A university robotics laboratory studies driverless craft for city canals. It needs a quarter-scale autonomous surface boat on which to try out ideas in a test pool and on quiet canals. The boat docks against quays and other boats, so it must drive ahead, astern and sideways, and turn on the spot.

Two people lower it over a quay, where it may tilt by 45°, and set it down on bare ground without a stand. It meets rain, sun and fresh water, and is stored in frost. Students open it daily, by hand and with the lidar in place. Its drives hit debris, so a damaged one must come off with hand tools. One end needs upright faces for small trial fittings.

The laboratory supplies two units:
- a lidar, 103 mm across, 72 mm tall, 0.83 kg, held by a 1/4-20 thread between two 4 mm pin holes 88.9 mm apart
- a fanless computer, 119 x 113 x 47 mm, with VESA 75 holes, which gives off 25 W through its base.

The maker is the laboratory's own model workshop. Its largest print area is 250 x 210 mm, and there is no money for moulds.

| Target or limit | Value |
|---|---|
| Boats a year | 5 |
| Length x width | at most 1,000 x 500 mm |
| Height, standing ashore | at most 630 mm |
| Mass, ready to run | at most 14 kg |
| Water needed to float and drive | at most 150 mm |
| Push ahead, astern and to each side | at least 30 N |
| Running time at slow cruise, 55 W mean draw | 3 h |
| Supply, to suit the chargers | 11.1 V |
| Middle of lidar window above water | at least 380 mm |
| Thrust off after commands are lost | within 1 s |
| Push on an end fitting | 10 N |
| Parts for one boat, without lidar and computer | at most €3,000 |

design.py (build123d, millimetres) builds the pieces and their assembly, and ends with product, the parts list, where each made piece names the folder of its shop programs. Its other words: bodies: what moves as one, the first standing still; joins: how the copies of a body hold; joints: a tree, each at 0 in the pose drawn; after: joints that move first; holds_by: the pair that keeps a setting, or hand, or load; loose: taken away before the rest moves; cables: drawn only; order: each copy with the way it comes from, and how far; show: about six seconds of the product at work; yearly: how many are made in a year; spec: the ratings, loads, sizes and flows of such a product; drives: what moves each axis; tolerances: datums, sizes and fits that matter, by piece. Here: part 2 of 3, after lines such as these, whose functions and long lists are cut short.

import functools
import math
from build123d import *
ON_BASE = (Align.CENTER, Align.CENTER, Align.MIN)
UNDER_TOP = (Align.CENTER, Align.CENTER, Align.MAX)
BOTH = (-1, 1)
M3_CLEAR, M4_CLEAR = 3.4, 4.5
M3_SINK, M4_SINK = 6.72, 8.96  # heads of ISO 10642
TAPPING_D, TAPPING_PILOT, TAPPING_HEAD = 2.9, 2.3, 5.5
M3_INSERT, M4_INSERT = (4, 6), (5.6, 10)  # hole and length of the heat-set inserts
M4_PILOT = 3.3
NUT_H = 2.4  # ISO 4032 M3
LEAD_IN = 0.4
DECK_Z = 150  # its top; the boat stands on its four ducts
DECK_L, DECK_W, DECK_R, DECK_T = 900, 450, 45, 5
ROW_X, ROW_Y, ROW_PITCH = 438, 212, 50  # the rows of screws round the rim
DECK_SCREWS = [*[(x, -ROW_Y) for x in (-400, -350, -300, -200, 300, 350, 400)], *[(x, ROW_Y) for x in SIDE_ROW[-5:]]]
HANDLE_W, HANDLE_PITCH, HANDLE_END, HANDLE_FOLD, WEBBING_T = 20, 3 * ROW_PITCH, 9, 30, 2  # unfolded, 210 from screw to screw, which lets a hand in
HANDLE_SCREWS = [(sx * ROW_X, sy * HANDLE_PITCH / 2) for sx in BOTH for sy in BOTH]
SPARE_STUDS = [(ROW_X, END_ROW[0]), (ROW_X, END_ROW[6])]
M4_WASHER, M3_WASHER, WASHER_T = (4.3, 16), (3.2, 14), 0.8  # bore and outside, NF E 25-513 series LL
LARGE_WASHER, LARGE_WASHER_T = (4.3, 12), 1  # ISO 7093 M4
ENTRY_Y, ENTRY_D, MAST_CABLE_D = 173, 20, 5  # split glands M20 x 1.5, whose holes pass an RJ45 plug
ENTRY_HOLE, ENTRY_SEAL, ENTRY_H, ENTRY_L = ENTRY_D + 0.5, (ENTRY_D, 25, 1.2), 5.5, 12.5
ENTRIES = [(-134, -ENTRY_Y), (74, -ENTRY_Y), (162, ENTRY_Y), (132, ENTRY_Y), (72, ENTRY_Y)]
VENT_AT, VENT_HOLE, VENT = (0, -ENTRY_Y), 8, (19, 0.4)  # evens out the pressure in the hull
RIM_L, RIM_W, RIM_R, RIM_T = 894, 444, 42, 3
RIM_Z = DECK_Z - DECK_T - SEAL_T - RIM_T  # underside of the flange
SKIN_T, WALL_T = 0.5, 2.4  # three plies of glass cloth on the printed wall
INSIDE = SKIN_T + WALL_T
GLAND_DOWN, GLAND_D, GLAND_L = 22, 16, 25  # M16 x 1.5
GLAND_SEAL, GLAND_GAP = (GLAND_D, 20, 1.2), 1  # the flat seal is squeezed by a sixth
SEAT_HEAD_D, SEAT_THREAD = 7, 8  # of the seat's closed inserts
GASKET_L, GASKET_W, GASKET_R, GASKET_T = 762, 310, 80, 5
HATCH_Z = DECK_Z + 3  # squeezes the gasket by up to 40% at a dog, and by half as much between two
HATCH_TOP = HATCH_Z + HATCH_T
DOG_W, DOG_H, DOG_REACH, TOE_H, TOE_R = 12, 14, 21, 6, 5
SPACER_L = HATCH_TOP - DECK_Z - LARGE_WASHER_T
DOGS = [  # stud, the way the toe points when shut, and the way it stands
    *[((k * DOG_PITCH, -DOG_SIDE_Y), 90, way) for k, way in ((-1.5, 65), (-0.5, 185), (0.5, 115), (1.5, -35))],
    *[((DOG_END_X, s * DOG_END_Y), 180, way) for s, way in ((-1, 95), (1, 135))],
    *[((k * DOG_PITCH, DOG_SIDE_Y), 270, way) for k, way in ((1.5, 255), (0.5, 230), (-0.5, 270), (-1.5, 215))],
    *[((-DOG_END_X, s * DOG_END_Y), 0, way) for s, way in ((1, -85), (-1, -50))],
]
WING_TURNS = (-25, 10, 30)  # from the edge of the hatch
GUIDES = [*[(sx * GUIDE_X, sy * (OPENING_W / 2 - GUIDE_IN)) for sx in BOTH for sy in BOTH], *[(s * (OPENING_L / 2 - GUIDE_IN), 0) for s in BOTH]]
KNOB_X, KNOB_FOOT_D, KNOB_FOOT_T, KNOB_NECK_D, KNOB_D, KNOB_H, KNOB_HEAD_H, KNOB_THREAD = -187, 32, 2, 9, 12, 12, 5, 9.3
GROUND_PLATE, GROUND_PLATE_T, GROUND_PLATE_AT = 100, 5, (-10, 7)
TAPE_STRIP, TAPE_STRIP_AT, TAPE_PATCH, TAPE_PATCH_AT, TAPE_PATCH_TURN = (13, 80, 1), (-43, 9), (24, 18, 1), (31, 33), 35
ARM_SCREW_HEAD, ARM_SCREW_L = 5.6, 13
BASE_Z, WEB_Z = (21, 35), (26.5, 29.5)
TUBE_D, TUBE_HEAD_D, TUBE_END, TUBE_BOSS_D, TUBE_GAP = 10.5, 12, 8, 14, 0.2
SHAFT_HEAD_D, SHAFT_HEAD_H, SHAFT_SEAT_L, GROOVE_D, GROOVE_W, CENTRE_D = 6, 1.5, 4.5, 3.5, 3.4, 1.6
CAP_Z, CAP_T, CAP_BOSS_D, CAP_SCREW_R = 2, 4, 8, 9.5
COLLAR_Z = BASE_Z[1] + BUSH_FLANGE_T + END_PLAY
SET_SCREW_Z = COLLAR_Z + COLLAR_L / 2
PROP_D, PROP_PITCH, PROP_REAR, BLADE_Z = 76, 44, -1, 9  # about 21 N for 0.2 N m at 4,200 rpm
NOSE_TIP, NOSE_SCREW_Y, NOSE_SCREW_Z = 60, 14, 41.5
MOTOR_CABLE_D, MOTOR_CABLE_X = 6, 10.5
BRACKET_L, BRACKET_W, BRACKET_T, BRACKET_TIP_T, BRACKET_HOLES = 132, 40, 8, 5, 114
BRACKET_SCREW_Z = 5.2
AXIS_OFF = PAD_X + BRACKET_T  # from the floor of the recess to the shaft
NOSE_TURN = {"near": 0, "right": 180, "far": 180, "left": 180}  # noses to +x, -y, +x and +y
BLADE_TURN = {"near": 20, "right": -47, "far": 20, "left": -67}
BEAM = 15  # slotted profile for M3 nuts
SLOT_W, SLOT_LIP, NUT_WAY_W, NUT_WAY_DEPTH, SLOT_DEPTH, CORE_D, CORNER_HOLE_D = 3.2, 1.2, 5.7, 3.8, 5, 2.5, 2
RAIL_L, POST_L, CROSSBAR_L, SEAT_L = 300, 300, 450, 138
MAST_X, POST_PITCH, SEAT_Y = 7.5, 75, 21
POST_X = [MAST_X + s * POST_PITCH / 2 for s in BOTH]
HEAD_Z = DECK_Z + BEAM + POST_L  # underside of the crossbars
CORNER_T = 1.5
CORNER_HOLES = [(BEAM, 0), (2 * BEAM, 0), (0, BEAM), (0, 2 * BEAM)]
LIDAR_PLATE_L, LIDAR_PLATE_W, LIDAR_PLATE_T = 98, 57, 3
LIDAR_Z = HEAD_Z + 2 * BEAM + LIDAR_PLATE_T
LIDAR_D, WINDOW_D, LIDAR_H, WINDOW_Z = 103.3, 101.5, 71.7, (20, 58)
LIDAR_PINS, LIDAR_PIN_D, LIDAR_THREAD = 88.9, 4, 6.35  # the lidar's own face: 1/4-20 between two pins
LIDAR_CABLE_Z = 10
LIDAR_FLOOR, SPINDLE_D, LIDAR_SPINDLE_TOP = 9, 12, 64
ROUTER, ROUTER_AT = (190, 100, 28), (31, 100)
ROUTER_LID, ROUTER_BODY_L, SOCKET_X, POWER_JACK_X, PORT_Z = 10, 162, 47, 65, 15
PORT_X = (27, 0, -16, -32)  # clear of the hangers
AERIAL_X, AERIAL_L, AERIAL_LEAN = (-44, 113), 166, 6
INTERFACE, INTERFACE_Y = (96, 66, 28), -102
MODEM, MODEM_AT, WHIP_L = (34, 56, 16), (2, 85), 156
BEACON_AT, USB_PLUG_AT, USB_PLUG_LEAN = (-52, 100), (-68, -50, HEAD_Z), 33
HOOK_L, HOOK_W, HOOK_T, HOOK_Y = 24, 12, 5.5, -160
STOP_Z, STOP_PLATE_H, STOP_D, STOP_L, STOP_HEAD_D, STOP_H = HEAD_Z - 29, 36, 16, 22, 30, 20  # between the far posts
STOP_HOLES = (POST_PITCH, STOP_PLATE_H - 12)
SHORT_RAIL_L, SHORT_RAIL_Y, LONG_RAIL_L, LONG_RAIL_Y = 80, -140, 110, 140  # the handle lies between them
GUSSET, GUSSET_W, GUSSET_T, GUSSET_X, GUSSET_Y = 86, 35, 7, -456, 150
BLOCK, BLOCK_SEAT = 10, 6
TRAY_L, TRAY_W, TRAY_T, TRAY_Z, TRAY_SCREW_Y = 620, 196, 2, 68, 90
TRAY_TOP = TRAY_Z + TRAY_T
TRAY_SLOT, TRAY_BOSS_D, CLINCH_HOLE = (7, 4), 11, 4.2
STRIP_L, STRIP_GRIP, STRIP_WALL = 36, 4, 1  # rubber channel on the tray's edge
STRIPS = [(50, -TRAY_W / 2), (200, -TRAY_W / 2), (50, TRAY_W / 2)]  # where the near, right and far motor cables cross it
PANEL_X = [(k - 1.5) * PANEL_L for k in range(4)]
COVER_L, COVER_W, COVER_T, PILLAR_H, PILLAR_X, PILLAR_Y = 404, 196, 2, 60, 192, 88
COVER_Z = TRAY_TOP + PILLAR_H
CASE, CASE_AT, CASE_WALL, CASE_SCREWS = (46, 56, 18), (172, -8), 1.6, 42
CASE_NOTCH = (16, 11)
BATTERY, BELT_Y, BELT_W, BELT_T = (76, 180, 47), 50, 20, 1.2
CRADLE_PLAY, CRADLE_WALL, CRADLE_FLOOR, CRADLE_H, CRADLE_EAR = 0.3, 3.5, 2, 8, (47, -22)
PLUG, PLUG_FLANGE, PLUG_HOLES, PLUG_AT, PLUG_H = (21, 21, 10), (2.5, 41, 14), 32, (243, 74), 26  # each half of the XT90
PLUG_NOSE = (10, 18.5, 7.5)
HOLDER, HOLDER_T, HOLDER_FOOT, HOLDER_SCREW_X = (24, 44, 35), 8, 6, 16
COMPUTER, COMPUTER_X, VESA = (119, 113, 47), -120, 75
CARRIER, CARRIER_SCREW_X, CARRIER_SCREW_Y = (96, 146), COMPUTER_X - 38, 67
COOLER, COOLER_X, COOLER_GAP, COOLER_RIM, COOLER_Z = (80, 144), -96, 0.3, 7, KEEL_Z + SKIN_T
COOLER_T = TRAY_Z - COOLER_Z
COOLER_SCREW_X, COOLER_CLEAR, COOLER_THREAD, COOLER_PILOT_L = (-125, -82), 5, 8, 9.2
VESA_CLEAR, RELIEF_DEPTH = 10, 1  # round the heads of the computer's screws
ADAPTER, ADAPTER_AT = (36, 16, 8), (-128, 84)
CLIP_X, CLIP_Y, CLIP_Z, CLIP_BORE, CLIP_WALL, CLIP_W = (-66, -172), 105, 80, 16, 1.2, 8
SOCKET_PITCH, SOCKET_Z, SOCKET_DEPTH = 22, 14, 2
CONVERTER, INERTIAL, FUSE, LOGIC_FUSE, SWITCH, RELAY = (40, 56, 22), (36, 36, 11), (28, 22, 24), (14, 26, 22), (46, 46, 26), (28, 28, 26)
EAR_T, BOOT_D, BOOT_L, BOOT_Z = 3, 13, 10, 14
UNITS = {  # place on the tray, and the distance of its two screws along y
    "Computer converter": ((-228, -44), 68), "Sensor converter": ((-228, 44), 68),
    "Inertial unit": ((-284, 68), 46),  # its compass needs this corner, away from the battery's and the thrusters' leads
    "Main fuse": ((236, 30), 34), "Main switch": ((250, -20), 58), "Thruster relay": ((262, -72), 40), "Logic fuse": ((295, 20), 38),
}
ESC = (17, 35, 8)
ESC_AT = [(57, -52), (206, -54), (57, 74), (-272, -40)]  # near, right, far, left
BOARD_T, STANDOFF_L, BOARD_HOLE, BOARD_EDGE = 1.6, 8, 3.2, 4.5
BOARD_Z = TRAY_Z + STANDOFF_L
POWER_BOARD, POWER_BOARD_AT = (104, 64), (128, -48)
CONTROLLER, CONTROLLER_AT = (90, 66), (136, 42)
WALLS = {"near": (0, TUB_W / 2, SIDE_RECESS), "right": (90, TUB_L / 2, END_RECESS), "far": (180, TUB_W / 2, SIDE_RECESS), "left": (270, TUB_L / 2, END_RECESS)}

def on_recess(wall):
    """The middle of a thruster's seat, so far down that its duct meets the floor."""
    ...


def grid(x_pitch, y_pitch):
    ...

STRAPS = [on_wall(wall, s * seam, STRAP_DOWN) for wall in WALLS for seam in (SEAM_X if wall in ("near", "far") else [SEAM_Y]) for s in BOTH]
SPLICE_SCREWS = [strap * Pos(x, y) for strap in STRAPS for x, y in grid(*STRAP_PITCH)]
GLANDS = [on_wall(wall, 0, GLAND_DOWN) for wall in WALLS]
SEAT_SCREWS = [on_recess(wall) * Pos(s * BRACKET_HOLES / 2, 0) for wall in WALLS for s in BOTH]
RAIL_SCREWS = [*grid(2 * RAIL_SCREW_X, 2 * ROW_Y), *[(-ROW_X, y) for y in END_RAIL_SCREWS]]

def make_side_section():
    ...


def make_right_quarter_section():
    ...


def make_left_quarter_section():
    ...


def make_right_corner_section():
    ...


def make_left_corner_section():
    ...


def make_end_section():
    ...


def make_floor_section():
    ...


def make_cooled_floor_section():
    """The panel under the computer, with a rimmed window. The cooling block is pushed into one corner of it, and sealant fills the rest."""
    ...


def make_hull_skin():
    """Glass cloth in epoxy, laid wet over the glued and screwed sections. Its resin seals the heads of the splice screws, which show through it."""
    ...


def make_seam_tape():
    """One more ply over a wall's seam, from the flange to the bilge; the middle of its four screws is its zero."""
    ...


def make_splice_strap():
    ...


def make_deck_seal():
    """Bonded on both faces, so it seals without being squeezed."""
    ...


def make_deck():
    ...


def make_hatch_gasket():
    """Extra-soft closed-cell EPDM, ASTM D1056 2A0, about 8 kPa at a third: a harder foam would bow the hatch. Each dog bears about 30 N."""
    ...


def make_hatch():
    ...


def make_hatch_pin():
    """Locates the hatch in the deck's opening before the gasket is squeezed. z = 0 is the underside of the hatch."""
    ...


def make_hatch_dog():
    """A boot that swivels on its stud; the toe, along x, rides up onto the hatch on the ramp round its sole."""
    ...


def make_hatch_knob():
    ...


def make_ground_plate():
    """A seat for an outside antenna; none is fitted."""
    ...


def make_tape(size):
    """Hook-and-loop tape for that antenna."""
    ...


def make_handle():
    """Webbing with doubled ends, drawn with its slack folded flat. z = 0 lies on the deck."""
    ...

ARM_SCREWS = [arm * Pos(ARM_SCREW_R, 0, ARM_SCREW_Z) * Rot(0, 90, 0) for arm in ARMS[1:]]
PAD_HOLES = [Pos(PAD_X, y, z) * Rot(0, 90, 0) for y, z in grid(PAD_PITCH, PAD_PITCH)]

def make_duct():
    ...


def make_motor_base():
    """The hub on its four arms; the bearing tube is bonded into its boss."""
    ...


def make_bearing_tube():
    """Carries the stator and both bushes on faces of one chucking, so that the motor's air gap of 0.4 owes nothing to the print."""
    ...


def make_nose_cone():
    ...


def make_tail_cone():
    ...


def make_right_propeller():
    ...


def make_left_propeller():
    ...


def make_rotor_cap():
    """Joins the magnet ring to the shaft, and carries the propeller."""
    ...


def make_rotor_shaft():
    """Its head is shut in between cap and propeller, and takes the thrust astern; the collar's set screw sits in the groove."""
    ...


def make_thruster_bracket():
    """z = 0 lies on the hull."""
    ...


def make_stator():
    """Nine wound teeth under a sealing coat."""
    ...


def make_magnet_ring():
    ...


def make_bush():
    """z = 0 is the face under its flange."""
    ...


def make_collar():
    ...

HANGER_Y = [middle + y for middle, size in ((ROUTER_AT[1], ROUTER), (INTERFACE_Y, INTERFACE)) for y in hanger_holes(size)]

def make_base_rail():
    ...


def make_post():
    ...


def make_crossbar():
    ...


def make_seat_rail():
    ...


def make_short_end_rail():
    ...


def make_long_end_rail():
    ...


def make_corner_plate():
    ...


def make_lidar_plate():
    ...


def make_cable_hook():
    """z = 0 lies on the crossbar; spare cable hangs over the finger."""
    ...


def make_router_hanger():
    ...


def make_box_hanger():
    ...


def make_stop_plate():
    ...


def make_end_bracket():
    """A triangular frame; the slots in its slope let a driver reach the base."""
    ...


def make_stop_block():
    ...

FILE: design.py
# ---------------------------------------------------------------- bought units on the mast

def make_lidar_base():
    with BuildPart() as base:
        Cylinder(LIDAR_D / 2, WINDOW_Z[0], align=ON_BASE)
        chamfer(base.edges(), 0.8)
        with Locations((0, 0, LIDAR_FLOOR)):
            Cylinder(WINDOW_D / 2 - 3, WINDOW_Z[0], align=ON_BASE, mode=Mode.SUBTRACT)
            Cylinder(24, 8, align=ON_BASE)  # the motor's stator
            Cylinder(SPINDLE_D / 2, LIDAR_SPINDLE_TOP - LIDAR_FLOOR, align=ON_BASE)
        with Locations(Pos(2 - LIDAR_D / 2, 0, LIDAR_CABLE_Z) * Rot(0, -90, 0)):
            Cone(5.5, 4.5, 14, align=ON_BASE)
        Cylinder(LIDAR_THREAD / 2, 8, align=ON_BASE, mode=Mode.SUBTRACT)
        with GridLocations(LIDAR_PINS, 0, 2, 1):
            Cylinder(LIDAR_PIN_D / 2 + 0.05, 6, align=ON_BASE, mode=Mode.SUBTRACT)
    return base.part


def make_lidar_window():
    with BuildPart() as window:
        with Locations((0, 0, WINDOW_Z[0])):
            Cylinder(WINDOW_D / 2, WINDOW_Z[1] - WINDOW_Z[0], align=ON_BASE)
        Hole(WINDOW_D / 2 - 2.5)
    return window.part


def make_lidar_cap():
    with BuildPart() as cap:
        with Locations((0, 0, WINDOW_Z[1])):
            Cylinder(LIDAR_D / 2, LIDAR_H - WINDOW_Z[1], align=ON_BASE)
            fillet(cap.edges().group_by(Axis.Z)[-1], 1.5)
            Cylinder(WINDOW_D / 2 - 3, LIDAR_SPINDLE_TOP - WINDOW_Z[1], align=ON_BASE, mode=Mode.SUBTRACT)
        with Locations((0, 0, LIDAR_H)):
            Cylinder(LIDAR_D / 2 - 9, 0.5, align=UNDER_TOP, mode=Mode.SUBTRACT)
    return cap.part


def make_lidar_rotor():
    """Motor rotor, power board, lens frame with its two lenses, emitter and receiver boards, and the processing board on top."""
    foot, table = LIDAR_FLOOR + 8.1, WINDOW_Z[0] + 3
    with BuildPart() as rotor:
        with Locations((0, 0, foot)):
            Cylinder(43, table - foot, align=ON_BASE)
            Cylinder(11, LIDAR_SPINDLE_TOP - 0.1 - foot, align=ON_BASE)
        with Locations((0, -22, table)):
            Box(58, 16, 33, align=ON_BASE)
        with Locations((0, -30, table + 16)), GridLocations(28, 0, 2, 1):
            Cylinder(12.5, 12, rotation=(90, 0, 0))
        with Locations((0, 18, table)), GridLocations(36, 0, 2, 1):
            Box(6, 30, 33, align=ON_BASE)
        with Locations((0, 0, table + 33)):
            Cylinder(43, BOARD_T, align=ON_BASE)
        Hole(SPINDLE_D / 2 + 0.025)
    return rotor.part


def cased(size, radius, edge=1):
    """A unit's case, standing on z = 0."""
    with BuildPart() as case:
        with BuildSketch():
            RectangleRounded(size[0], size[1], radius)
        extrude(amount=size[2])
        fillet(case.edges().group_by(Axis.Z)[-1], edge)
    return case.part


def make_router():
    """It lies under the crossbars, sockets toward -y, both aerials folded down."""
    front = -ROUTER[1] / 2
    with BuildPart() as router:
        add(cased((ROUTER_BODY_L, *ROUTER[1:]), 4, 2))
        with Locations((0, 0, ROUTER[2] - ROUTER_LID)):
            add(cased((*ROUTER[:2], ROUTER_LID), 4, 2))
        with Locations(*[(x, front, PORT_Z) for x in (SOCKET_X, *PORT_X)]):
            Box(14, 16, 12, mode=Mode.SUBTRACT)
        with Locations((52, front, ROUTER[2] - 4)):
            Box(34, 4, 1.2, mode=Mode.SUBTRACT)
        for x in AERIAL_X:
            with Locations((x - ROUTER_AT[0], front, PORT_Z)):
                Cylinder(5, 14, rotation=(90, 0, 0))
            with BuildSketch(Plane.XZ.offset(4 - front)), Locations(Pos(x - ROUTER_AT[0], PORT_Z + 7) * Rot(0, 0, AERIAL_LEAN)):
                Polygon((-6.5, 0), (-5.5, -AERIAL_L), (5.5, -AERIAL_L), (6.5, 0), align=None)
            extrude(amount=7)
    return router.part


def make_network_socket():
    with BuildPart() as socket:
        Box(14, 8, 12)
        with Locations((0, -4, 1)):
            Box(11, 12, 6, mode=Mode.SUBTRACT)
        with Locations((0, -4, -3)):
            Box(5, 12, 3, mode=Mode.SUBTRACT)
    return socket.part


def make_interface_box():
    with BuildPart() as box:
        add(cased(INTERFACE, 4))
        with Locations(Pos(INTERFACE[0] / 2, 0, INTERFACE[2] / 2) * Rot(0, 90, 0)):  # the M12 plug of the lidar's cable
            Cylinder(6, 32, align=ON_BASE)
            with Locations((0, 0, 12), (0, 0, 23)):
                Cylinder(7.5, 8)
    return box.part


def make_radio_modem():
    with BuildPart() as modem:
        add(cased(MODEM, 3))
        with Locations(Pos(0, -15, 2) * Rot(0, 2.5, 0)):
            Cylinder(5.5, 40, align=UNDER_TOP)
            Cone(3, 5.5, WHIP_L, align=UNDER_TOP)
    return modem.part


def make_usb_plug():
    """A plug and its socket in the beacon's lead."""
    with BuildPart() as plug:
        with BuildSketch():
            RectangleRounded(17, 9, 3)
        extrude(amount=26, taper=5)
        Box(12, 4.5, 12, align=UNDER_TOP)
        with Locations((0, 0, -12)):
            Box(10, 7, 14, align=UNDER_TOP)
    return plug.part


def make_beacon():
    with BuildPart() as beacon:
        add(cased((26, 40, 10), 3))
        with Locations((0, 0, 10)), GridLocations(0, 20, 1, 2):
            Cylinder(8, 5, align=ON_BASE)
    return beacon.part


def make_stop_button():
    """z = 0 lies on the panel."""
    with BuildPart() as button:
        Cylinder(STOP_D / 2, STOP_L, align=UNDER_TOP)
        Cylinder(11, 4, align=ON_BASE)
        Cylinder(7, STOP_H, align=ON_BASE)
        with Locations((0, 0, STOP_H)):
            Cylinder(STOP_HEAD_D / 2, 9, align=UNDER_TOP)
        fillet(button.edges().group_by(Axis.Z)[-1], 5)
    return button.part


# ---------------------------------------------------------------- inside

def board_holes(size):
    return grid(size[0] - 2 * BOARD_EDGE, size[1] - 2 * BOARD_EDGE)


STANDOFFS = [(at[0] + x, at[1] + y) for size, at in ((POWER_BOARD, POWER_BOARD_AT), (CONTROLLER, CONTROLLER_AT)) for x, y in board_holes(size)]
TRAY_SCREWS = [(x, s * TRAY_SCREW_Y) for x in PANEL_X for s in BOTH]
CRADLE_SCREWS = [(s * CRADLE_EAR[0], s * CRADLE_EAR[1]) for s in BOTH]
CLIP_SCREWS = [(x, s * TRAY_SCREW_Y) for s in BOTH for x in CLIP_X]
HOLDER_SCREWS = [(PLUG_AT[0] + HOLDER_SCREW_X, PLUG_AT[1] + s * PLUG_HOLES / 2) for s in BOTH]
UNIT_SCREWS = [*[(x, y + s * pitch / 2) for (x, y), pitch in UNITS.values() for s in BOTH], *CRADLE_SCREWS, *CLIP_SCREWS, *HOLDER_SCREWS]
CARRIER_SCREWS = [(CARRIER_SCREW_X, s * CARRIER_SCREW_Y) for s in BOTH]
COOLER_SCREWS = [(x, s * CARRIER_SCREW_Y) for x in COOLER_SCREW_X for s in BOTH]
CLINCH_NUTS = UNIT_SCREWS + CARRIER_SCREWS
COMPUTER_SCREWS = [(COMPUTER_X + x, y) for x, y in grid(VESA, VESA)]  # VESA 75
BELT_SLOTS = grid(BATTERY[0] + BELT_T, 2 * BELT_Y)
PILLARS = grid(2 * PILLAR_X, 2 * PILLAR_Y)
CASE_HOLES = [(0, s * CASE_SCREWS / 2) for s in BOTH]
COOLER_TAPS = [(x - COOLER_X, y) for x, y in COOLER_SCREWS]
COOLER_RELIEFS = [(x - COOLER_X, y) for x, y in COMPUTER_SCREWS[2:]]
DRILL_POINT = 0.3  # of the diameter, at 118 degrees


def make_cooling_block():
    """Stands in the floor on the unbroken skin, and takes the heat of computer and tray to the water: about 3 W/K, or 10 K for 29 W.
    Computer, carrier, tray and block are screwed together with thermal paste."""
    with BuildPart() as block:
        Box(*COOLER, COOLER_T, align=ON_BASE)
        for points, d, depth in ((COOLER_TAPS, M4_PILOT, COOLER_PILOT_L), (COOLER_RELIEFS, VESA_CLEAR, RELIEF_DEPTH)):
            with Locations(*[(x, y, COOLER_T - depth) for x, y in points]):
                Cylinder(d / 2, depth, align=ON_BASE, mode=Mode.SUBTRACT)
                Cone(0, d / 2, DRILL_POINT * d, align=UNDER_TOP, mode=Mode.SUBTRACT)
        with Locations(*[(x, y, COOLER_T) for x, y in COOLER_TAPS]):
            Hole(4 / 2, COOLER_THREAD)  # tapped M4
    return block.part


def make_tray():
    """Carries the electrics and leads their heat to the cooling block. Every unit comes off from above; the slots let the hull grow in the sun."""
    with BuildPart() as tray:
        with BuildSketch():
            RectangleRounded(TRAY_L, TRAY_W, 12)
            with Locations(*TRAY_SCREWS):
                SlotOverall(*TRAY_SLOT, mode=Mode.SUBTRACT)
            with Locations(*PILLARS):
                Circle(M3_CLEAR / 2, mode=Mode.SUBTRACT)
            with Locations(*STANDOFFS, *CLINCH_NUTS):
                Circle(CLINCH_HOLE / 2, mode=Mode.SUBTRACT)
            with Locations(*BELT_SLOTS):
                SlotOverall(BELT_W + 5, 4, rotation=90, mode=Mode.SUBTRACT)
            with Locations(*COMPUTER_SCREWS):
                Circle(VESA_CLEAR / 2, mode=Mode.SUBTRACT)
            with Locations(*COOLER_SCREWS):
                Circle(COOLER_CLEAR / 2, mode=Mode.SUBTRACT)
            with Locations(POWER_BOARD_AT, CONTROLLER_AT):
                RectangleRounded(64, 44, 8, mode=Mode.SUBTRACT)
        extrude(amount=TRAY_T)
    return tray.part


def make_computer_carrier():
    """The computer is screwed to it on the bench."""
    with BuildPart() as carrier:
        with BuildSketch():
            RectangleRounded(*CARRIER, 6)
            with Locations(*grid(VESA, VESA)):  # VESA 75
                Circle(M4_CLEAR / 2, mode=Mode.SUBTRACT)
            for points, d in ((CARRIER_SCREWS, M3_CLEAR), (COOLER_SCREWS, COOLER_CLEAR)):
                with Locations(*[(x - COMPUTER_X, y) for x, y in points]):
                    Circle(d / 2, mode=Mode.SUBTRACT)
        extrude(amount=TRAY_T)
    return carrier.part


def make_cable_clip():
    """Its foot lies on the tray; its ring, which opens at the top, leads the cables along the tray's edge, clear of the battery."""
    reach, rise = CLIP_Y - TRAY_SCREW_Y, CLIP_Z - TRAY_TOP
    with BuildPart() as clip:
        with BuildSketch(Plane.YZ):
            with Locations((-CLIP_W / 2, 0)):
                Rectangle(reach + CLIP_W / 2, EAR_T, align=Align.MIN)
            with Locations((reach, rise)):
                Circle(CLIP_BORE / 2 + CLIP_WALL)
                Circle(CLIP_BORE / 2, mode=Mode.SUBTRACT)
                Rectangle(1, CLIP_BORE, align=(Align.CENTER, Align.MIN), mode=Mode.SUBTRACT)
        extrude(amount=CLIP_W / 2, both=True)
        Hole(M3_CLEAR / 2)
    return clip.part


def make_edge_strip():
    """Keeps a motor cable off the tray's cut edge. That edge lies along x at y = 0, with the sheet toward -y."""
    with BuildPart() as strip:
        with BuildSketch(Plane.YZ) as section:
            with Locations((-STRIP_GRIP, 0)):
                Rectangle(STRIP_GRIP + STRIP_WALL, TRAY_T + 2 * STRIP_WALL, align=(Align.MIN, Align.CENTER))
            fillet(section.vertices().group_by(Axis.X)[-1], STRIP_WALL)
            Rectangle(STRIP_GRIP, TRAY_T, align=(Align.MAX, Align.CENTER), mode=Mode.SUBTRACT)
        extrude(amount=STRIP_L / 2, both=True)
    return strip.part


def make_splash_cover():
    """Keeps drips and sun off the boards, the computer and the battery. What stands beyond its edges is potted or booted."""
    with BuildPart() as cover:
        with BuildSketch():
            RectangleRounded(COVER_L, COVER_W, 12)
            with Locations(*PILLARS):  # wide, since acrylic grows more than the tray
                Circle(M4_CLEAR / 2, mode=Mode.SUBTRACT)
            with Locations(*[(CASE_AT[0] + x, CASE_AT[1] + y) for x, y in CASE_HOLES]):
                Circle(M3_CLEAR / 2, mode=Mode.SUBTRACT)
        extrude(amount=COVER_T)
    return cover.part


def make_receiver_case():
    with BuildPart() as case:
        Box(*CASE, align=ON_BASE)
        with Locations((0, -CASE[1] / 4, CASE[2])):
            Box(CASE[0], CASE[1] / 2, 3, mode=Mode.SUBTRACT)
        fillet(case.edges().filter_by(Axis.Z).filter_by(lambda e: e.length > CASE[2] / 2), 2)
        Box(CASE[0] - 2 * CASE_WALL, CASE[1] - 2 * CASE_WALL, CASE[2] - 2 * CASE_WALL, align=ON_BASE, mode=Mode.SUBTRACT)
        with Locations((-CASE[0] / 2, 0)):
            Box(4 * CASE_WALL, *CASE_NOTCH, align=ON_BASE, mode=Mode.SUBTRACT)
        with Locations(*CASE_HOLES):
            Cylinder(3.75, CASE[2] - 2 * CASE_WALL, align=ON_BASE)
            Cylinder(TAPPING_PILOT / 2, 10, align=ON_BASE, mode=Mode.SUBTRACT)
    return case.part


def make_receiver():
    with BuildPart() as receiver:
        Box(30, 30, 6, align=ON_BASE)
        Box(25, 25, 11, align=ON_BASE)  # its patch antenna
    return receiver.part


def make_board(size):
    with BuildPart() as board:
        with BuildSketch():
            Rectangle(*size)
            with Locations(*board_holes(size)):
                Circle(BOARD_HOLE / 2, mode=Mode.SUBTRACT)
        extrude(amount=BOARD_T)
    return board.part


def make_power_board():
    return make_board(POWER_BOARD)


def make_controller_board():
    return make_board(CONTROLLER)


def make_battery():
    return cased(BATTERY, 4, 3)


def plug_nose():
    """Two cut corners key its poles."""
    with BuildPart() as nose:
        with BuildSketch(Plane.YZ.offset(-PLUG_FLANGE[0])) as outline:
            Rectangle(*PLUG_NOSE[1:])
            chamfer(outline.vertices().group_by(Axis.X)[-1], 2)
        extrude(amount=PLUG_NOSE[0])
    return nose.part


def make_inlet_plug():
    """The boat's half of the XT90; x = 0 is the back of its flange."""
    with BuildPart() as plug:
        with BuildSketch(Plane.YZ):
            RectangleRounded(*PLUG_FLANGE[1:], 3)
            with GridLocations(PLUG_HOLES, 0, 2, 1):
                Circle(M3_CLEAR / 2, mode=Mode.SUBTRACT)
        extrude(amount=-PLUG_FLANGE[0])
        with BuildSketch(Plane.YZ):
            RectangleRounded(*PLUG[1:], 2)
        extrude(amount=PLUG[0])
        add(plug_nose(), mode=Mode.SUBTRACT)
    return plug.part


def make_battery_plug():
    with BuildPart() as plug:
        with BuildSketch(Plane.YZ.offset(-PLUG_FLANGE[0])):
            RectangleRounded(*PLUG[1:], 2)
        extrude(amount=-PLUG[0])
        add(plug_nose())
    return plug.part


def make_plug_holder():
    """Holds the XT90 above the tray and beyond the cover, with 15 mm for a finger on each side of the battery's half."""
    from_face = (Align.MIN, Align.CENTER, Align.MIN)
    with BuildPart() as holder:
        Box(*HOLDER[:2], HOLDER_FOOT, align=from_face)
        Box(HOLDER_T, *HOLDER[1:], align=from_face)
        fillet(holder.edges().filter_by(Axis.Y).group_by(Axis.X)[1].sort_by(Axis.Z)[0], 3)
        with BuildSketch(Plane.YZ), Locations((0, PLUG_H)):
            RectangleRounded(PLUG[1] + 0.6, PLUG[2] + 0.6, 2)
            with GridLocations(PLUG_HOLES, 0, 2, 1):
                Circle(TAPPING_PILOT / 2)
        extrude(amount=HOLDER_T, mode=Mode.SUBTRACT)
        with Locations((HOLDER_SCREW_X, 0, HOLDER_FOOT)), GridLocations(0, PLUG_HOLES, 1, 2):
            CounterBoreHole(M3_CLEAR / 2, 3.5, HOLDER_FOOT - EAR_T)
    return holder.part


def make_serial_adapter():
    return cased(ADAPTER, 2)


def make_battery_cradle():
    """A shallow pan that keeps the battery off the metal and from sliding; the straps pass inside its rim."""
    room = [size + 2 * CRADLE_PLAY for size in BATTERY[:2]]
    with BuildPart() as cradle:
        with BuildSketch(), Locations(*CRADLE_SCREWS):
            RectangleRounded(12, 12, 3)
            Circle(M3_CLEAR / 2, mode=Mode.SUBTRACT)
        extrude(amount=EAR_T)
        with BuildSketch():
            RectangleRounded(room[0] + 2 * CRADLE_WALL, room[1] + 2 * CRADLE_WALL, 4 + CRADLE_WALL)
            with Locations(*BELT_SLOTS):
                Rectangle(BELT_T + 2 * CRADLE_PLAY, BELT_W + 2, mode=Mode.SUBTRACT)
        extrude(amount=CRADLE_H)
        with BuildSketch(Plane.XY.offset(CRADLE_FLOOR)):
            RectangleRounded(*room, 4)
        extrude(amount=CRADLE_H, mode=Mode.SUBTRACT)
    return cradle.part


def make_battery_strap():
    """Hook-and-loop tape round the battery and the tray under it."""
    width, height = BATTERY[0], BATTERY[2] + CRADLE_FLOOR + TRAY_T
    with BuildPart() as strap:
        with BuildSketch(Plane.XZ), Locations((0, height / 2)):
            RectangleRounded(width + 2 * BELT_T, height + 2 * BELT_T, BELT_T + 0.5)
            RectangleRounded(width, height, 0.5, mode=Mode.SUBTRACT)
        extrude(amount=BELT_W / 2, both=True)
    return strap.part


def make_computer():
    with BuildPart() as computer:
        add(cased(COMPUTER, 10, 2))
        with Locations((0, 0, COMPUTER[2])), GridLocations(8, 0, 11, 1):  # ribs
            Box(4, COMPUTER[1], 10, mode=Mode.SUBTRACT)
        with Locations((0, 0, SOCKET_Z)), GridLocations(SOCKET_PITCH, COMPUTER[1], 4, 2):
            Box(14, 2 * SOCKET_DEPTH, 12, mode=Mode.SUBTRACT)
        with Locations(*grid(VESA, VESA)):
            Cylinder(4 / 2, 8, align=ON_BASE, mode=Mode.SUBTRACT)
    return computer.part


def eared(name, size):
    """A unit's case on a foot with two screw holes."""
    pitch = UNITS[name][1]
    with BuildPart() as case:
        add(cased(size, 3))
        with BuildSketch():
            SlotCenterToCenter(pitch, 10, rotation=90)
            with GridLocations(0, pitch, 1, 2):
                Circle(M3_CLEAR / 2, mode=Mode.SUBTRACT)
        extrude(amount=EAR_T)
    return case.part


def make_converter():
    with BuildPart() as converter:
        add(eared("Computer converter", CONVERTER))
        with Locations((0, 0, CONVERTER[2])), GridLocations(5, 0, 7, 1):
            Box(2.5, CONVERTER[1], 10, mode=Mode.SUBTRACT)
    return converter.part


def make_inertial_unit():
    return eared("Inertial unit", INERTIAL)


def booted(name, size):
    """A unit in the battery's lead, with a rubber boot over the stud at each end."""
    with BuildPart() as case:
        add(eared(name, size))
        with Locations((0, 0, BOOT_Z)):
            Cylinder(BOOT_D / 2, size[0] + 2 * BOOT_L, rotation=(0, 90, 0))
    return case.part


def make_main_fuse():
    return booted("Main fuse", FUSE)


def make_logic_fuse():
    return eared("Logic fuse", LOGIC_FUSE)


def make_main_switch():
    with BuildPart() as switch:
        add(booted("Main switch", SWITCH))
        with Locations((0, 0, SWITCH[2])):
            Cylinder(18, 8, align=ON_BASE)
            Box(32, 8, 22, align=ON_BASE)
    return switch.part


def make_thruster_relay():
    return booted("Thruster relay", RELAY)


def make_speed_controller():
    return cased(ESC, 2, 1.5)


# ---------------------------------------------------------------- fasteners: z = 0 is the face that bears, the shank points to -z

def hexagon(flats, height):
    with BuildPart() as prism:
        with BuildSketch():
            RegularPolygon(flats / 2, 6, major_radius=False)
        extrude(amount=height)
    return prism.part


def shank(d, length):
    with BuildPart() as rod:
        Cylinder(d / 2, length, align=UNDER_TOP)
        chamfer(rod.edges().group_by(Axis.Z)[0], 0.12 * d)
    return rod.part


def make_round_head_screw(d, length, head_d, head_h, key):
    with BuildPart() as screw:
        Cylinder(head_d / 2, head_h, align=ON_BASE)
        fillet(screw.edges().group_by(Axis.Z)[-1], min(0.85 * head_h, 0.25 * head_d))
        add(shank(d, length))
        with Locations((0, 0, 0.3 * head_h)):
            add(hexagon(key, head_h), mode=Mode.SUBTRACT)
    return screw.part


def make_button_screw(d, length):  # ISO 7380
    return make_round_head_screw(d, length, 1.9 * d, 0.55 * d, {3: 2, 4: 2.5}.get(d, 4))


def make_tapping_screw(length):
    return make_round_head_screw(TAPPING_D, length, TAPPING_HEAD, 2.4, 2)


def make_countersunk_screw(d, length, head_d):  # ISO 10642
    with BuildPart() as screw:
        add(shank(d, length))
        Cone(d / 2, head_d / 2, (head_d - d) / 2, align=UNDER_TOP)
        with Locations((0, 0, -0.4 * d)):
            add(hexagon(0.65 * d, d), mode=Mode.SUBTRACT)
    return screw.part


def make_dog_stud():  # ISO 4017 M4 x 35
    with BuildPart() as bolt:
        add(hexagon(7, 2.8))
        add(shank(4, 35))
    return bolt.part


def make_set_screw():  # ISO 4026 M3 x 3
    with BuildPart() as screw:
        add(shank(3, 3))
        with Locations((0, 0, -1.2)):
            add(hexagon(1.5, 2), mode=Mode.SUBTRACT)
    return screw.part


def make_nut(d, flats, height):
    with BuildPart() as nut:
        add(hexagon(flats, height))
        Hole(d / 2)
    return nut.part


def make_lock_nut():  # ISO 10511 M4
    with BuildPart() as nut:
        add(hexagon(7, 3.2))
        Cylinder(3.3, 5, align=ON_BASE)
        Hole(4 / 2)
    return nut.part


def make_wing_nut():  # DIN 315 M4
    with BuildPart() as nut:
        Cone(4, 3.2, 5.2, align=ON_BASE)
        for s in BOTH:
            with BuildSketch(Plane.XZ) as wing:
                Polygon((s * 2.6, 1.8), (s * 4, 1.8), (s * 10.6, 8.4), (s * 7.4, 11), (s * 2.6, 5.2), align=None)
                fillet(wing.vertices().filter_by(lambda v: v.Y > 8), 1.6)
            extrude(amount=0.8, both=True)
        Hole(4 / 2)
    return nut.part


def make_sleeve(bore, d, length, align=ON_BASE):
    """Washers, inserts and clinch standoffs."""
    with BuildPart() as sleeve:
        Cylinder(d / 2, length, align=align)
        Hole(bore / 2)
    return sleeve.part


def make_lidar_pin():  # ISO 8745, 4 x 8
    """The ridges of its grooved half bite into the plate."""
    with BuildPart() as pin:
        Cylinder(LIDAR_PIN_D / 2, 8, align=ON_BASE)
        chamfer(pin.edges(), LEAD_IN)
        with Locations((0, 0, LEAD_IN)):
            Cylinder(LIDAR_PIN_D / 2 + 0.04, LIDAR_PLATE_T - LEAD_IN, align=ON_BASE)
    return pin.part


def make_thumb_screw():  # DIN 653 M3 x 8
    with BuildPart() as screw:
        Cylinder(6, 2.5, align=ON_BASE)
        chamfer(screw.edges(), 0.3)
        add(shank(3, 8))
    return screw.part


def make_clinch_nut():
    with BuildPart() as nut:
        Cylinder(6.3 / 2, 1.5, align=ON_BASE)
        Cylinder(CLINCH_HOLE / 2, 0.9, align=UNDER_TOP)
        Hole(3 / 2)
    return nut.part


def make_vent():
    with BuildPart() as vent:
        Cylinder(VENT[0] / 2, VENT[1], align=UNDER_TOP)
    return vent.part


def make_gland():
    with BuildPart() as gland:
        add(hexagon(19, 3.5))
        Cylinder(GLAND_D / 2, 8, align=UNDER_TOP)
        Cylinder(7.6, 5.5, align=ON_BASE)
        with Locations((0, 0, 5.5)):
            Cylinder(10.6, GLAND_L - 5.5, align=ON_BASE)
        fillet(gland.edges().group_by(Axis.Z)[-1], 5)
        Hole(MOTOR_CABLE_D / 2)
    return gland.part


def make_deck_gland():
    """Its two halves close round a lead that already has its plugs, and their rubber insert grips and seals it; drawn shut."""
    with BuildPart() as gland:
        Cylinder(ENTRY_SEAL[1] / 2, 2, align=ON_BASE)
        add(hexagon(19, ENTRY_H))
        Cylinder(ENTRY_D / 2, ENTRY_L, align=UNDER_TOP)
        Hole(MAST_CABLE_D / 2)
    return gland.part


def make_seat_insert():
    """As melted in, 6.3 over its knurl before. z = 0 is the top of its head, flush with the skin; its far end is closed."""
    with BuildPart() as insert:
        Cylinder(SEAT_HEAD_D / 2, SKIN_T, align=UNDER_TOP)
        Cylinder(M4_INSERT[0] / 2, SKIN_T + M4_INSERT[1], align=UNDER_TOP)
        Hole(4 / 2, SEAT_THREAD)
    return insert.part


# ---------------------------------------------------------------- where each copy stands

HALF_TURN = [Location(), Rot(0, 0, 180)]
FLIP, ACROSS = Rot(180, 0, 0), Rot(0, 0, 90)
IN_SLOT = Pos(0, 0, -SLOT_LIP - NUT_H)  # a nut behind the lips of the slot whose face is z = 0


def level(z, points, turn=Location()):
    return [Pos(x, y, z) * turn for x, y in points]


def each(places, *offsets):
    return [place * offset for place in places for offset in offsets]


def corner(origin, leg, other_leg, normal):
    """A corner plate that lies on a face with that normal."""
    first = leg if Vector(normal).cross(Vector(leg)).dot(Vector(other_leg)) > 0 else other_leg
    return Plane(origin, x_dir=first, z_dir=normal).location


THRUSTERS = [on_recess(wall) * Pos(0, 0, AXIS_OFF) * Rot(0, 0, NOSE_TURN[wall]) * Rot(0, 90, 0) for wall in WALLS]
ROTORS = [thruster * Rot(0, 0, turn) for thruster, turn in zip(THRUSTERS, BLADE_TURN.values())]
STUDS = [at for at, _, _ in DOGS]

CORNER_PLATES = [
    *[corner((x, s * (ROW_Y + BEAM / 2), DECK_Z + BEAM / 2), (-side, 0, 0), (0, 0, 1), (0, s, 0)) for side, x in zip(BOTH, POST_X) for s in BOTH],
    *[corner((x + side * BEAM / 2, s * ROW_Y, HEAD_Z + BEAM / 2), (0, -s, 0), (0, 0, -1), (side, 0, 0)) for side, x in zip(BOTH, POST_X) for s in BOTH],
]
CORNER_SCREWS = each(CORNER_PLATES, *[Pos(x, y) * Rot(0, 0, 90 if y else 0) for x, y in CORNER_HOLES])
HOOKS = [Plane((x + side * BEAM / 2, HOOK_Y, HEAD_Z + BEAM / 2), x_dir=(0, 0, -1), z_dir=(side, 0, 0)).location for side, x in zip(BOTH, POST_X)]
SEAT_POINTS = [(x, s * SEAT_Y) for x in POST_X for s in BOTH]
GUSSET_POINTS = [(-ROW_X, s * GUSSET_Y) for s in BOTH]
BLOCK_POINTS = [(x, y + s * (GUSSET_W + BLOCK) / 2) for x, y in GUSSET_POINTS for s in BOTH]
RAIL_TOP = DECK_Z + BEAM
LIDAR = Pos(MAST_X, 0, LIDAR_Z)
ROUTER_PLACE = Pos(*ROUTER_AT, HEAD_Z - ROUTER[2])
CASE_PLACE = Pos(*CASE_AT, COVER_Z + COVER_T)
PLUG_PLACE = Pos(*PLUG_AT, TRAY_TOP + PLUG_H)
STOP_PLACE = Pos(MAST_X, ROW_Y - BEAM / 2, STOP_Z) * Rot(90, 0, 0)  # on the inner faces of the far posts
STOP_SCREWS = each([STOP_PLACE], *level(0, grid(*STOP_HOLES), ACROSS))
HANGER_POINTS = [(x, y) for middle in (0, 2) for x in POST_X for y in HANGER_Y[middle:middle + 2]]
PLATE_TOP = Pos(*GROUND_PLATE_AT, HATCH_TOP + GROUND_PLATE_T)

AT = {
    "Floor section": level(0, [(PANEL_X[k], 0) for k in (0, 2, 3)]),
    "Cooled floor section": [Pos(PANEL_X[1], 0)],
    "Cooling block": [Pos(COOLER_X, 0, COOLER_Z)],
    **{name: HALF_TURN for name in ("Side section", "Right quarter section", "Left quarter section", "Right corner section", "Left corner section", "End section")},
    "Hull skin": [Location()],
    "Seam tape": STRAPS,
    "Splice strap": each(STRAPS, Pos(0, 0, -INSIDE) * FLIP),
    "Splice screw": each(SPLICE_SCREWS, Pos(0, 0, -SKIN_T)),
    "Seat insert": SEAT_SCREWS,
    "Tray insert": level(TRAY_Z, TRAY_SCREWS),
    "Gland seal": each(GLANDS, Pos(0, 0, GLAND_GAP)),  # at its free thickness, so it reaches into the skin
    "Cable gland": each(GLANDS, Pos(0, 0, GLAND_GAP)),
    "Gland nut": each(GLANDS, Pos(0, 0, -INSIDE) * FLIP),
    "Deck seal": [Pos(0, 0, RIM_Z + RIM_T)],
    "Deck": [Pos(0, 0, DECK_Z - DECK_T)],
    "Handle": level(DECK_Z, [(s * ROW_X, 0) for s in BOTH]),
    "Deck washer": level(DECK_Z, DECK_SCREWS) + level(DECK_Z + 2 * WEBBING_T, HANDLE_SCREWS),
    "Deck screw": level(DECK_Z + WASHER_T, DECK_SCREWS),
    "Handle screw": level(DECK_Z + 2 * WEBBING_T + WASHER_T, HANDLE_SCREWS),
    "Rim washer": level(RIM_Z, DECK_SCREWS + HANDLE_SCREWS, FLIP),
    "Deck nut": level(RIM_Z - LARGE_WASHER_T, DECK_SCREWS + HANDLE_SCREWS, FLIP),
    "Spare washer": level(RIM_Z, SPARE_STUDS, FLIP),
    "Spare stud": level(RIM_Z - WASHER_T, SPARE_STUDS, FLIP),
    "Deck gland seal": level(DECK_Z + GLAND_GAP, ENTRIES),  # at its free thickness, so it reaches into the deck
    "Deck gland": level(DECK_Z + GLAND_GAP, ENTRIES),
    "Deck gland nut": level(DECK_Z - DECK_T, ENTRIES, FLIP),
    "Vent": level(DECK_Z - DECK_T, [VENT_AT]),
    "Stud washer": level(DECK_Z - DECK_T, STUDS, FLIP),
    "Dog stud": level(DECK_Z - DECK_T - WASHER_T, STUDS, FLIP),
    "Spacer washer": level(DECK_Z, STUDS),
    "Spacer nut": level(DECK_Z + LARGE_WASHER_T, STUDS),
    "Hatch dog": [Pos(*at, HATCH_TOP) * Rot(0, 0, way) for at, _, way in DOGS],
    "Wing nut": [Pos(*at, HATCH_TOP + DOG_H) * Rot(0, 0, shut + 90 + WING_TURNS[k % 3]) for k, (at, shut, _) in enumerate(DOGS)],
    "Hatch gasket": [Pos(0, 0, (DECK_Z + HATCH_Z - GASKET_T) / 2)],  # at its free thickness, in the middle of its gap
    "Hatch": [Pos(0, 0, HATCH_Z)],
    "Hatch pin": level(HATCH_Z, GUIDES, FLIP),
    "Hatch knob": [Pos(KNOB_X, 0, HATCH_TOP)],
    "Knob washer": [Pos(KNOB_X, 0, HATCH_Z) * FLIP],
    "Knob screw": [Pos(KNOB_X, 0, HATCH_Z - WASHER_T) * FLIP],
    "Ground plate": level(HATCH_TOP, [GROUND_PLATE_AT]),
    "Tape strip": [PLATE_TOP * Pos(*TAPE_STRIP_AT)],
    "Tape patch": [PLATE_TOP * Pos(*TAPE_PATCH_AT) * Rot(0, 0, TAPE_PATCH_TURN)],

    **{name: THRUSTERS for name in ("Duct", "Motor base", "Bearing tube", "Nose cone", "Tail cone", "Motor stator")},
    "Thruster bracket": [on_recess(wall) for wall in WALLS],
    "Seat screw, nylon patch lock": each(SEAT_SCREWS, Pos(0, 0, BRACKET_SCREW_Z)),
    "Pad insert": each(THRUSTERS, *PAD_HOLES),
    "Pad screw, thread lock": each(each(THRUSTERS, *PAD_HOLES), Pos(0, 0, BRACKET_T)),
    "Arm screw": each(THRUSTERS, *ARM_SCREWS),
    "Nose screw": each(THRUSTERS, *[Pos(0, s * NOSE_SCREW_Y, NOSE_SCREW_Z) for s in BOTH]),
    "Shaft bush": each(THRUSTERS, Pos(0, 0, BASE_Z[1]), Pos(0, 0, TUBE_END) * FLIP),
    "Motor rotor": ROTORS,
    "Rotor cap": ROTORS,
    "Rotor shaft": ROTORS,
    "Right propeller": ROTORS[:2],
    "Left propeller": ROTORS[2:],
    "Propeller screw, thread lock": each(ROTORS, *[Pos(0, s * CAP_SCREW_R, PROP_REAR) * FLIP for s in BOTH]),
    "Shaft collar": each(ROTORS, Pos(0, 0, COLLAR_Z)),
    "Set screw, thread lock": each(ROTORS, Pos(GROOVE_D / 2 + 3, 0, SET_SCREW_Z) * Rot(0, 90, 0)),

    "Base rail": level(DECK_Z + BEAM / 2, [(0, s * ROW_Y) for s in BOTH]),
    "Post": level(RAIL_TOP + POST_L / 2, [(x, s * ROW_Y) for x in POST_X for s in BOTH], Rot(0, 90, 0)),
    "Crossbar": level(HEAD_Z + BEAM / 2, [(x, 0) for x in POST_X], ACROSS),
    "Seat rail": level(HEAD_Z + 1.5 * BEAM, [(MAST_X, s * SEAT_Y) for s in BOTH]),
    "Corner plate": CORNER_PLATES,
    "Corner screw, thread lock": each(CORNER_SCREWS, Pos(0, 0, CORNER_T)),
    "Corner nut": each(CORNER_SCREWS, IN_SLOT),
    "Rail washer": level(RIM_Z, RAIL_SCREWS, FLIP),
    "Rail screw, nylon patch lock": level(RIM_Z - WASHER_T, RAIL_SCREWS, FLIP),
    "Rail nut": each(level(DECK_Z, RAIL_SCREWS[:4], FLIP) + level(DECK_Z, RAIL_SCREWS[4:], ACROSS * FLIP), IN_SLOT),
    "Lidar plate": [Pos(MAST_X, 0, LIDAR_Z - LIDAR_PLATE_T)],
    "Plate screw, thread lock": level(LIDAR_Z, SEAT_POINTS),
    "Plate nut": level(HEAD_Z + BEAM, SEAT_POINTS, ACROSS * IN_SLOT),
    "Lidar pin": each([LIDAR], *[Pos(s * LIDAR_PINS / 2, 0, -LIDAR_PLATE_T) for s in BOTH]),
    "Lidar screw, thread lock": [LIDAR * Pos(0, 0, -LIDAR_PLATE_T) * FLIP],
    **{name: [LIDAR] for name in ("Lidar base", "Lidar window", "Lidar cap", "Lidar rotor")},
    "Router": [ROUTER_PLACE],
    "Network socket": [ROUTER_PLACE * Pos(SOCKET_X, 4 - ROUTER[1] / 2, PORT_Z)],
    "Interface box": [Pos(MAST_X, INTERFACE_Y, HEAD_Z - INTERFACE[2])],
    "Router hanger": level(HEAD_Z, [(x, ROUTER_AT[1]) for x in POST_X]),
    "Box hanger": level(HEAD_Z, [(x, INTERFACE_Y) for x in POST_X]),
    "Hanger insert": level(HEAD_Z, HANGER_POINTS),
    "Hanger screw, nylon patch lock": level(HEAD_Z + BEAM, HANGER_POINTS),
    "Stop plate": [STOP_PLACE],
    "Stop button": [STOP_PLACE * FLIP],
    "Button nut": [STOP_PLACE * Pos(0, 0, CORNER_T)],
    "Stop screw, thread lock": each(STOP_SCREWS, Pos(0, 0, CORNER_T)),
    "Stop nut": each(STOP_SCREWS, IN_SLOT),
    "Radio modem": level(HEAD_Z - ROUTER[2] - MODEM[2], [MODEM_AT]),
    "Ultrasonic beacon": level(HEAD_Z, [BEACON_AT]),
    "USB plug": [Pos(*USB_PLUG_AT) * Rot(0, USB_PLUG_LEAN, 0)],
    "Cable hook": HOOKS,
    "Hook screw": each(HOOKS, Pos(0, 0, HOOK_T)),
    "Hook nut": each(HOOKS, ACROSS * IN_SLOT),
    "Short end rail": level(DECK_Z + BEAM / 2, [(-ROW_X, SHORT_RAIL_Y)], ACROSS),
    "Long end rail": level(DECK_Z + BEAM / 2, [(-ROW_X, LONG_RAIL_Y)], ACROSS),
    "End bracket": level(RAIL_TOP, [(GUSSET_X, y) for _, y in GUSSET_POINTS]),
    "Bracket washer": level(RAIL_TOP + GUSSET_T, GUSSET_POINTS),
    "Bracket screw": level(RAIL_TOP + GUSSET_T + WASHER_T, GUSSET_POINTS),
    "Stop block": level(RAIL_TOP, BLOCK_POINTS),
    "Block screw": level(RAIL_TOP + BLOCK_SEAT, BLOCK_POINTS),
    "End nut": level(RAIL_TOP, GUSSET_POINTS + BLOCK_POINTS, ACROSS * IN_SLOT),

    "Tray": [Pos(0, 0, TRAY_Z)],
    "Tray screw, nylon patch lock": level(TRAY_TOP, TRAY_SCREWS),
    "Edge strip": [Pos(x, y, TRAY_Z + TRAY_T / 2) * HALF_TURN[y < 0] for x, y in STRIPS],
    "Battery": [Pos(0, 0, TRAY_TOP + CRADLE_FLOOR)],
    "Battery cradle": [Pos(0, 0, TRAY_TOP)],
    "Battery strap": level(TRAY_Z, [(0, s * BELT_Y) for s in BOTH]),
    "Plug holder": level(TRAY_TOP, [PLUG_AT]),
    "Inlet plug": [PLUG_PLACE],
    "Battery plug": [PLUG_PLACE],
    "Plug screw": [PLUG_PLACE * Pos(-PLUG_FLANGE[0], s * PLUG_HOLES / 2) * Rot(0, -90, 0) for s in BOTH],
    "Serial adapter": level(TRAY_TOP, [ADAPTER_AT]),
    "Cooling screw, thread lock": level(TRAY_TOP + TRAY_T, COOLER_SCREWS),
    "Computer carrier": [Pos(COMPUTER_X, 0, TRAY_TOP)],
    "Carrier screw, thread lock": level(TRAY_TOP + TRAY_T, CARRIER_SCREWS),
    "Computer": [Pos(COMPUTER_X, 0, TRAY_TOP + TRAY_T)],
    "Computer screw, thread lock": level(TRAY_TOP, COMPUTER_SCREWS, FLIP),
    "Cable clip": [Pos(x, y, TRAY_TOP) * HALF_TURN[y < 0] for x, y in CLIP_SCREWS],
    **{name: level(TRAY_TOP, [at]) for name, (at, _) in UNITS.items()},
    "Unit screw, nylon patch lock": level(TRAY_TOP + EAR_T, UNIT_SCREWS),
    "Clinch nut": level(TRAY_Z, CLINCH_NUTS, FLIP),
    "Speed controller": level(TRAY_TOP, ESC_AT),
    "Board standoff": level(TRAY_Z, STANDOFFS),
    "Power board": level(BOARD_Z, [POWER_BOARD_AT]),
    "Controller board": level(BOARD_Z, [CONTROLLER_AT]),
    "Board screw": level(BOARD_Z + BOARD_T, STANDOFFS),
    "Cover pillar": level(TRAY_TOP, PILLARS),
    "Pillar screw, thread lock": level(TRAY_Z, PILLARS, FLIP),
    "Cover screw": level(COVER_Z + COVER_T, PILLARS),
    "Splash cover": [Pos(0, 0, COVER_Z)],
    "Receiver case": [CASE_PLACE],
    "Satellite receiver": [CASE_PLACE * Pos(-5, 0)],
    "Case screw": each([CASE_PLACE], *level(-COVER_T, CASE_HOLES, FLIP)),
}


def placed(name, piece):
    return [place * piece for place in AT[name]]


if __name__ == "__main__":
    m3_washer = make_sleeve(*M3_WASHER, WASHER_T)
    m4_washer = make_sleeve(*M4_WASHER, WASHER_T)
    large_washer = make_sleeve(*LARGE_WASHER, LARGE_WASHER_T)
    m3_nut = make_nut(3, 5.5, NUT_H)
    m3_insert = make_sleeve(3, *M3_INSERT, UNDER_TOP)
    assembly = Compound(children=[
        *placed("Floor section", make_floor_section()),  # Floor section
        *placed("Cooled floor section", make_cooled_floor_section()),  # Cooled floor section
        *placed("Cooling block", make_cooling_block()),  # Cooling block
        *placed("Side section", make_side_section()),  # Side section
        *placed("Right quarter section", make_right_quarter_section()),  # Right quarter section
        *placed("Left quarter section", make_left_quarter_section()),  # Left quarter section
        *placed("Right corner section", make_right_corner_section()),  # Right corner section
        *placed("Left corner section", make_left_corner_section()),  # Left corner section
        *placed("End section", make_end_section()),  # End section
        *placed("Hull skin", make_hull_skin()),  # Hull skin
        *placed("Seam tape", make_seam_tape()),  # Seam tape
        *placed("Splice strap", make_splice_strap()),  # Splice strap
        *placed("Splice screw", make_tapping_screw(9.5)),  # Splice screw
        *placed("Seat insert", make_seat_insert()),  # Seat insert
        *placed("Tray insert", m3_insert),  # Tray insert
        *placed("Gland seal", make_sleeve(*GLAND_SEAL, UNDER_TOP)),  # Gland seal
        *placed("Cable gland", make_gland()),  # Cable gland
        *placed("Gland nut", make_nut(GLAND_D, 22, 5)),  # Gland nut
        *placed("Deck seal", make_deck_seal()),  # Deck seal
        *placed("Deck", make_deck()),  # Deck
        *placed("Deck washer", m4_washer),  # Deck washer
        *placed("Deck screw", make_button_screw(4, 18)),  # Deck screw
        *placed("Handle", make_handle()),  # Handle
        *placed("Handle screw", make_button_screw(4, 25)),  # Handle screw
        *placed("Rim washer", large_washer),  # Rim washer
        *placed("Deck nut", make_lock_nut()),  # Deck nut
        *placed("Spare washer", m3_washer),  # Spare washer
        *placed("Spare stud", make_button_screw(3, 20)),  # Spare stud
        *placed("Deck gland seal", make_sleeve(*ENTRY_SEAL, UNDER_TOP)),  # Deck gland seal
        *placed("Deck gland", make_deck_gland()),  # Deck gland
        *placed("Deck gland nut", make_nut(ENTRY_D, 24, 5)),  # Deck gland nut
        *placed("Vent", make_vent()),  # Vent
        *placed("Stud washer", m4_washer),  # Stud washer
        *placed("Dog stud", make_dog_stud()),  # Dog stud
        *placed("Spacer washer", large_washer),  # Spacer washer
        *placed("Spacer nut", make_nut(4, 7, SPACER_L)),  # Spacer nut
        *placed("Hatch dog", make_hatch_dog()),  # Hatch dog
        *placed("Wing nut", make_wing_nut()),  # Wing nut
        *placed("Hatch gasket", make_hatch_gasket()),  # Hatch gasket
        *placed("Hatch", make_hatch()),  # Hatch
        *placed("Hatch pin", make_hatch_pin()),  # Hatch pin
        *placed("Hatch knob", make_hatch_knob()),  # Hatch knob
        *placed("Knob washer", make_sleeve(4.3, 9, WASHER_T)),  # Knob washer
        *placed("Knob screw", make_button_screw(4, 14)),  # Knob screw
        *placed("Ground plate", make_ground_plate()),  # Ground plate
        *placed("Tape strip", make_tape(TAPE_STRIP)),  # Tape strip
        *placed("Tape patch", make_tape(TAPE_PATCH)),  # Tape patch
        *placed("Thruster bracket", make_thruster_bracket()),  # Thruster bracket
        *placed("Seat screw, nylon patch lock", make_countersunk_screw(4, 12, M4_SINK)),  # Seat screw, nylon patch lock
        *placed("Duct", make_duct()),  # Duct
        *placed("Pad insert", m3_insert),  # Pad insert
        *placed("Pad screw, thread lock", make_countersunk_screw(3, 14, M3_SINK)),  # Pad screw, thread lock
        *placed("Tail cone", make_tail_cone()),  # Tail cone
        *placed("Motor base", make_motor_base()),  # Motor base
        *placed("Bearing tube", make_bearing_tube()),  # Bearing tube
        *placed("Arm screw", make_countersunk_screw(TAPPING_D, ARM_SCREW_L, ARM_SCREW_HEAD)),  # Arm screw
        *placed("Motor stator", make_stator()),  # Motor stator
        *placed("Shaft bush", make_bush()),  # Shaft bush
        *placed("Motor rotor", make_magnet_ring()),  # Motor rotor
        *placed("Rotor cap", make_rotor_cap()),  # Rotor cap
        *placed("Rotor shaft", make_rotor_shaft()),  # Rotor shaft
        *placed("Right propeller", make_right_propeller()),  # Right propeller
        *placed("Left propeller", make_left_propeller()),  # Left propeller
        *placed("Propeller screw, thread lock", make_button_screw(3, 8)),  # Propeller screw, thread lock
        *placed("Shaft collar", make_collar()),  # Shaft collar
        *placed("Set screw, thread lock", make_set_screw()),  # Set screw, thread lock
        *placed("Nose cone", make_nose_cone()),  # Nose cone
        *placed("Nose screw", make_tapping_screw(13)),  # Nose screw
        *placed("Base rail", make_base_rail()),  # Base rail
        *placed("Post", make_post()),  # Post
        *placed("Crossbar", make_crossbar()),  # Crossbar
        *placed("Seat rail", make_seat_rail()),  # Seat rail
        *placed("Corner plate", make_corner_plate()),  # Corner plate
        *placed("Corner screw, thread lock", make_button_screw(3, 6)),  # Corner screw, thread lock
        *placed("Corner nut", m3_nut),  # Corner nut
        *placed("Rail washer", m3_washer),  # Rail washer
        *placed("Rail screw, nylon patch lock", make_button_screw(3, 14)),  # Rail screw, nylon patch lock
        *placed("Rail nut", m3_nut),  # Rail nut
        *placed("Lidar plate", make_lidar_plate()),  # Lidar plate
        *placed("Plate screw, thread lock", make_countersunk_screw(3, 22, M3_SINK)),  # Plate screw, thread lock
        *placed("Plate nut", m3_nut),  # Plate nut
        *placed("Lidar pin", make_lidar_pin()),  # Lidar pin
        *placed("Lidar screw, thread lock", make_button_screw(LIDAR_THREAD, 9.5)),  # Lidar screw, thread lock
        *placed("Lidar base", make_lidar_base()),  # Lidar base
        *placed("Lidar window", make_lidar_window()),  # Lidar window
        *placed("Lidar cap", make_lidar_cap()),  # Lidar cap
        *placed("Lidar rotor", make_lidar_rotor()),  # Lidar rotor
        *placed("Router", make_router()),  # Router
        *placed("Network socket", make_network_socket()),  # Network socket
        *placed("Interface box", make_interface_box()),  # Interface box
        *placed("Router hanger", make_router_hanger()),  # Router hanger
        *placed("Box hanger", make_box_hanger()),  # Box hanger
        *placed("Hanger insert", m3_insert),  # Hanger insert
        *placed("Hanger screw, nylon patch lock", make_button_screw(3, 20)),  # Hanger screw, nylon patch lock
        *placed("Stop plate", make_stop_plate()),  # Stop plate
        *placed("Stop button", make_stop_button()),  # Stop button
        *placed("Button nut", make_nut(STOP_D, 19, 3)),  # Button nut
        *placed("Stop screw, thread lock", make_button_screw(3, 6)),  # Stop screw, thread lock
        *placed("Stop nut", m3_nut),  # Stop nut
        *placed("Radio modem", make_radio_modem()),  # Radio modem
        *placed("Ultrasonic beacon", make_beacon()),  # Ultrasonic beacon
        *placed("USB plug", make_usb_plug()),  # USB plug
        *placed("Cable hook", make_cable_hook()),  # Cable hook
        *placed("Hook screw", make_button_screw(3, 10)),  # Hook screw
        *placed("Hook nut", m3_nut),  # Hook nut
        *placed("Short end rail", make_short_end_rail()),  # Short end rail
        *placed("Long end rail", make_long_end_rail()),  # Long end rail
        *placed("End bracket", make_end_bracket()),  # End bracket
        *placed("Bracket washer", m3_washer),  # Bracket washer
        *placed("Bracket screw", make_button_screw(3, 12)),  # Bracket screw
        *placed("Stop block", make_stop_block()),  # Stop block
        *placed("Block screw", make_button_screw(3, 10)),  # Block screw
        *placed("End nut", m3_nut),  # End nut
        *placed("Tray", make_tray()),  # Tray
        *placed("Tray screw, nylon patch lock", make_button_screw(3, 8)),  # Tray screw, nylon patch lock
        *placed("Edge strip", make_edge_strip()),  # Edge strip
        *placed("Battery", make_battery()),  # Battery
        *placed("Battery cradle", make_battery_cradle()),  # Battery cradle
        *placed("Battery strap", make_battery_strap()),  # Battery strap
        *placed("Plug holder", make_plug_holder()),  # Plug holder
        *placed("Inlet plug", make_inlet_plug()),  # Inlet plug
        *placed("Battery plug", make_battery_plug()),  # Battery plug
        *placed("Plug screw", make_tapping_screw(9.5)),  # Plug screw
        *placed("Serial adapter", make_serial_adapter()),  # Serial adapter
        *placed("Cooling screw, thread lock", make_button_screw(4, 10)),  # Cooling screw, thread lock
        *placed("Computer carrier", make_computer_carrier()),  # Computer carrier
        *placed("Carrier screw, thread lock", make_button_screw(3, 6)),  # Carrier screw, thread lock
        *placed("Computer", make_computer()),  # Computer
        *placed("Computer screw, thread lock", make_button_screw(4, 8)),  # Computer screw, thread lock
        *placed("Computer converter", make_converter()),  # Computer converter
        *placed("Sensor converter", make_converter()),  # Sensor converter
        *placed("Inertial unit", make_inertial_unit()),  # Inertial unit
        *placed("Main fuse", make_main_fuse()),  # Main fuse
        *placed("Logic fuse", make_logic_fuse()),  # Logic fuse
        *placed("Main switch", make_main_switch()),  # Main switch
        *placed("Thruster relay", make_thruster_relay()),  # Thruster relay
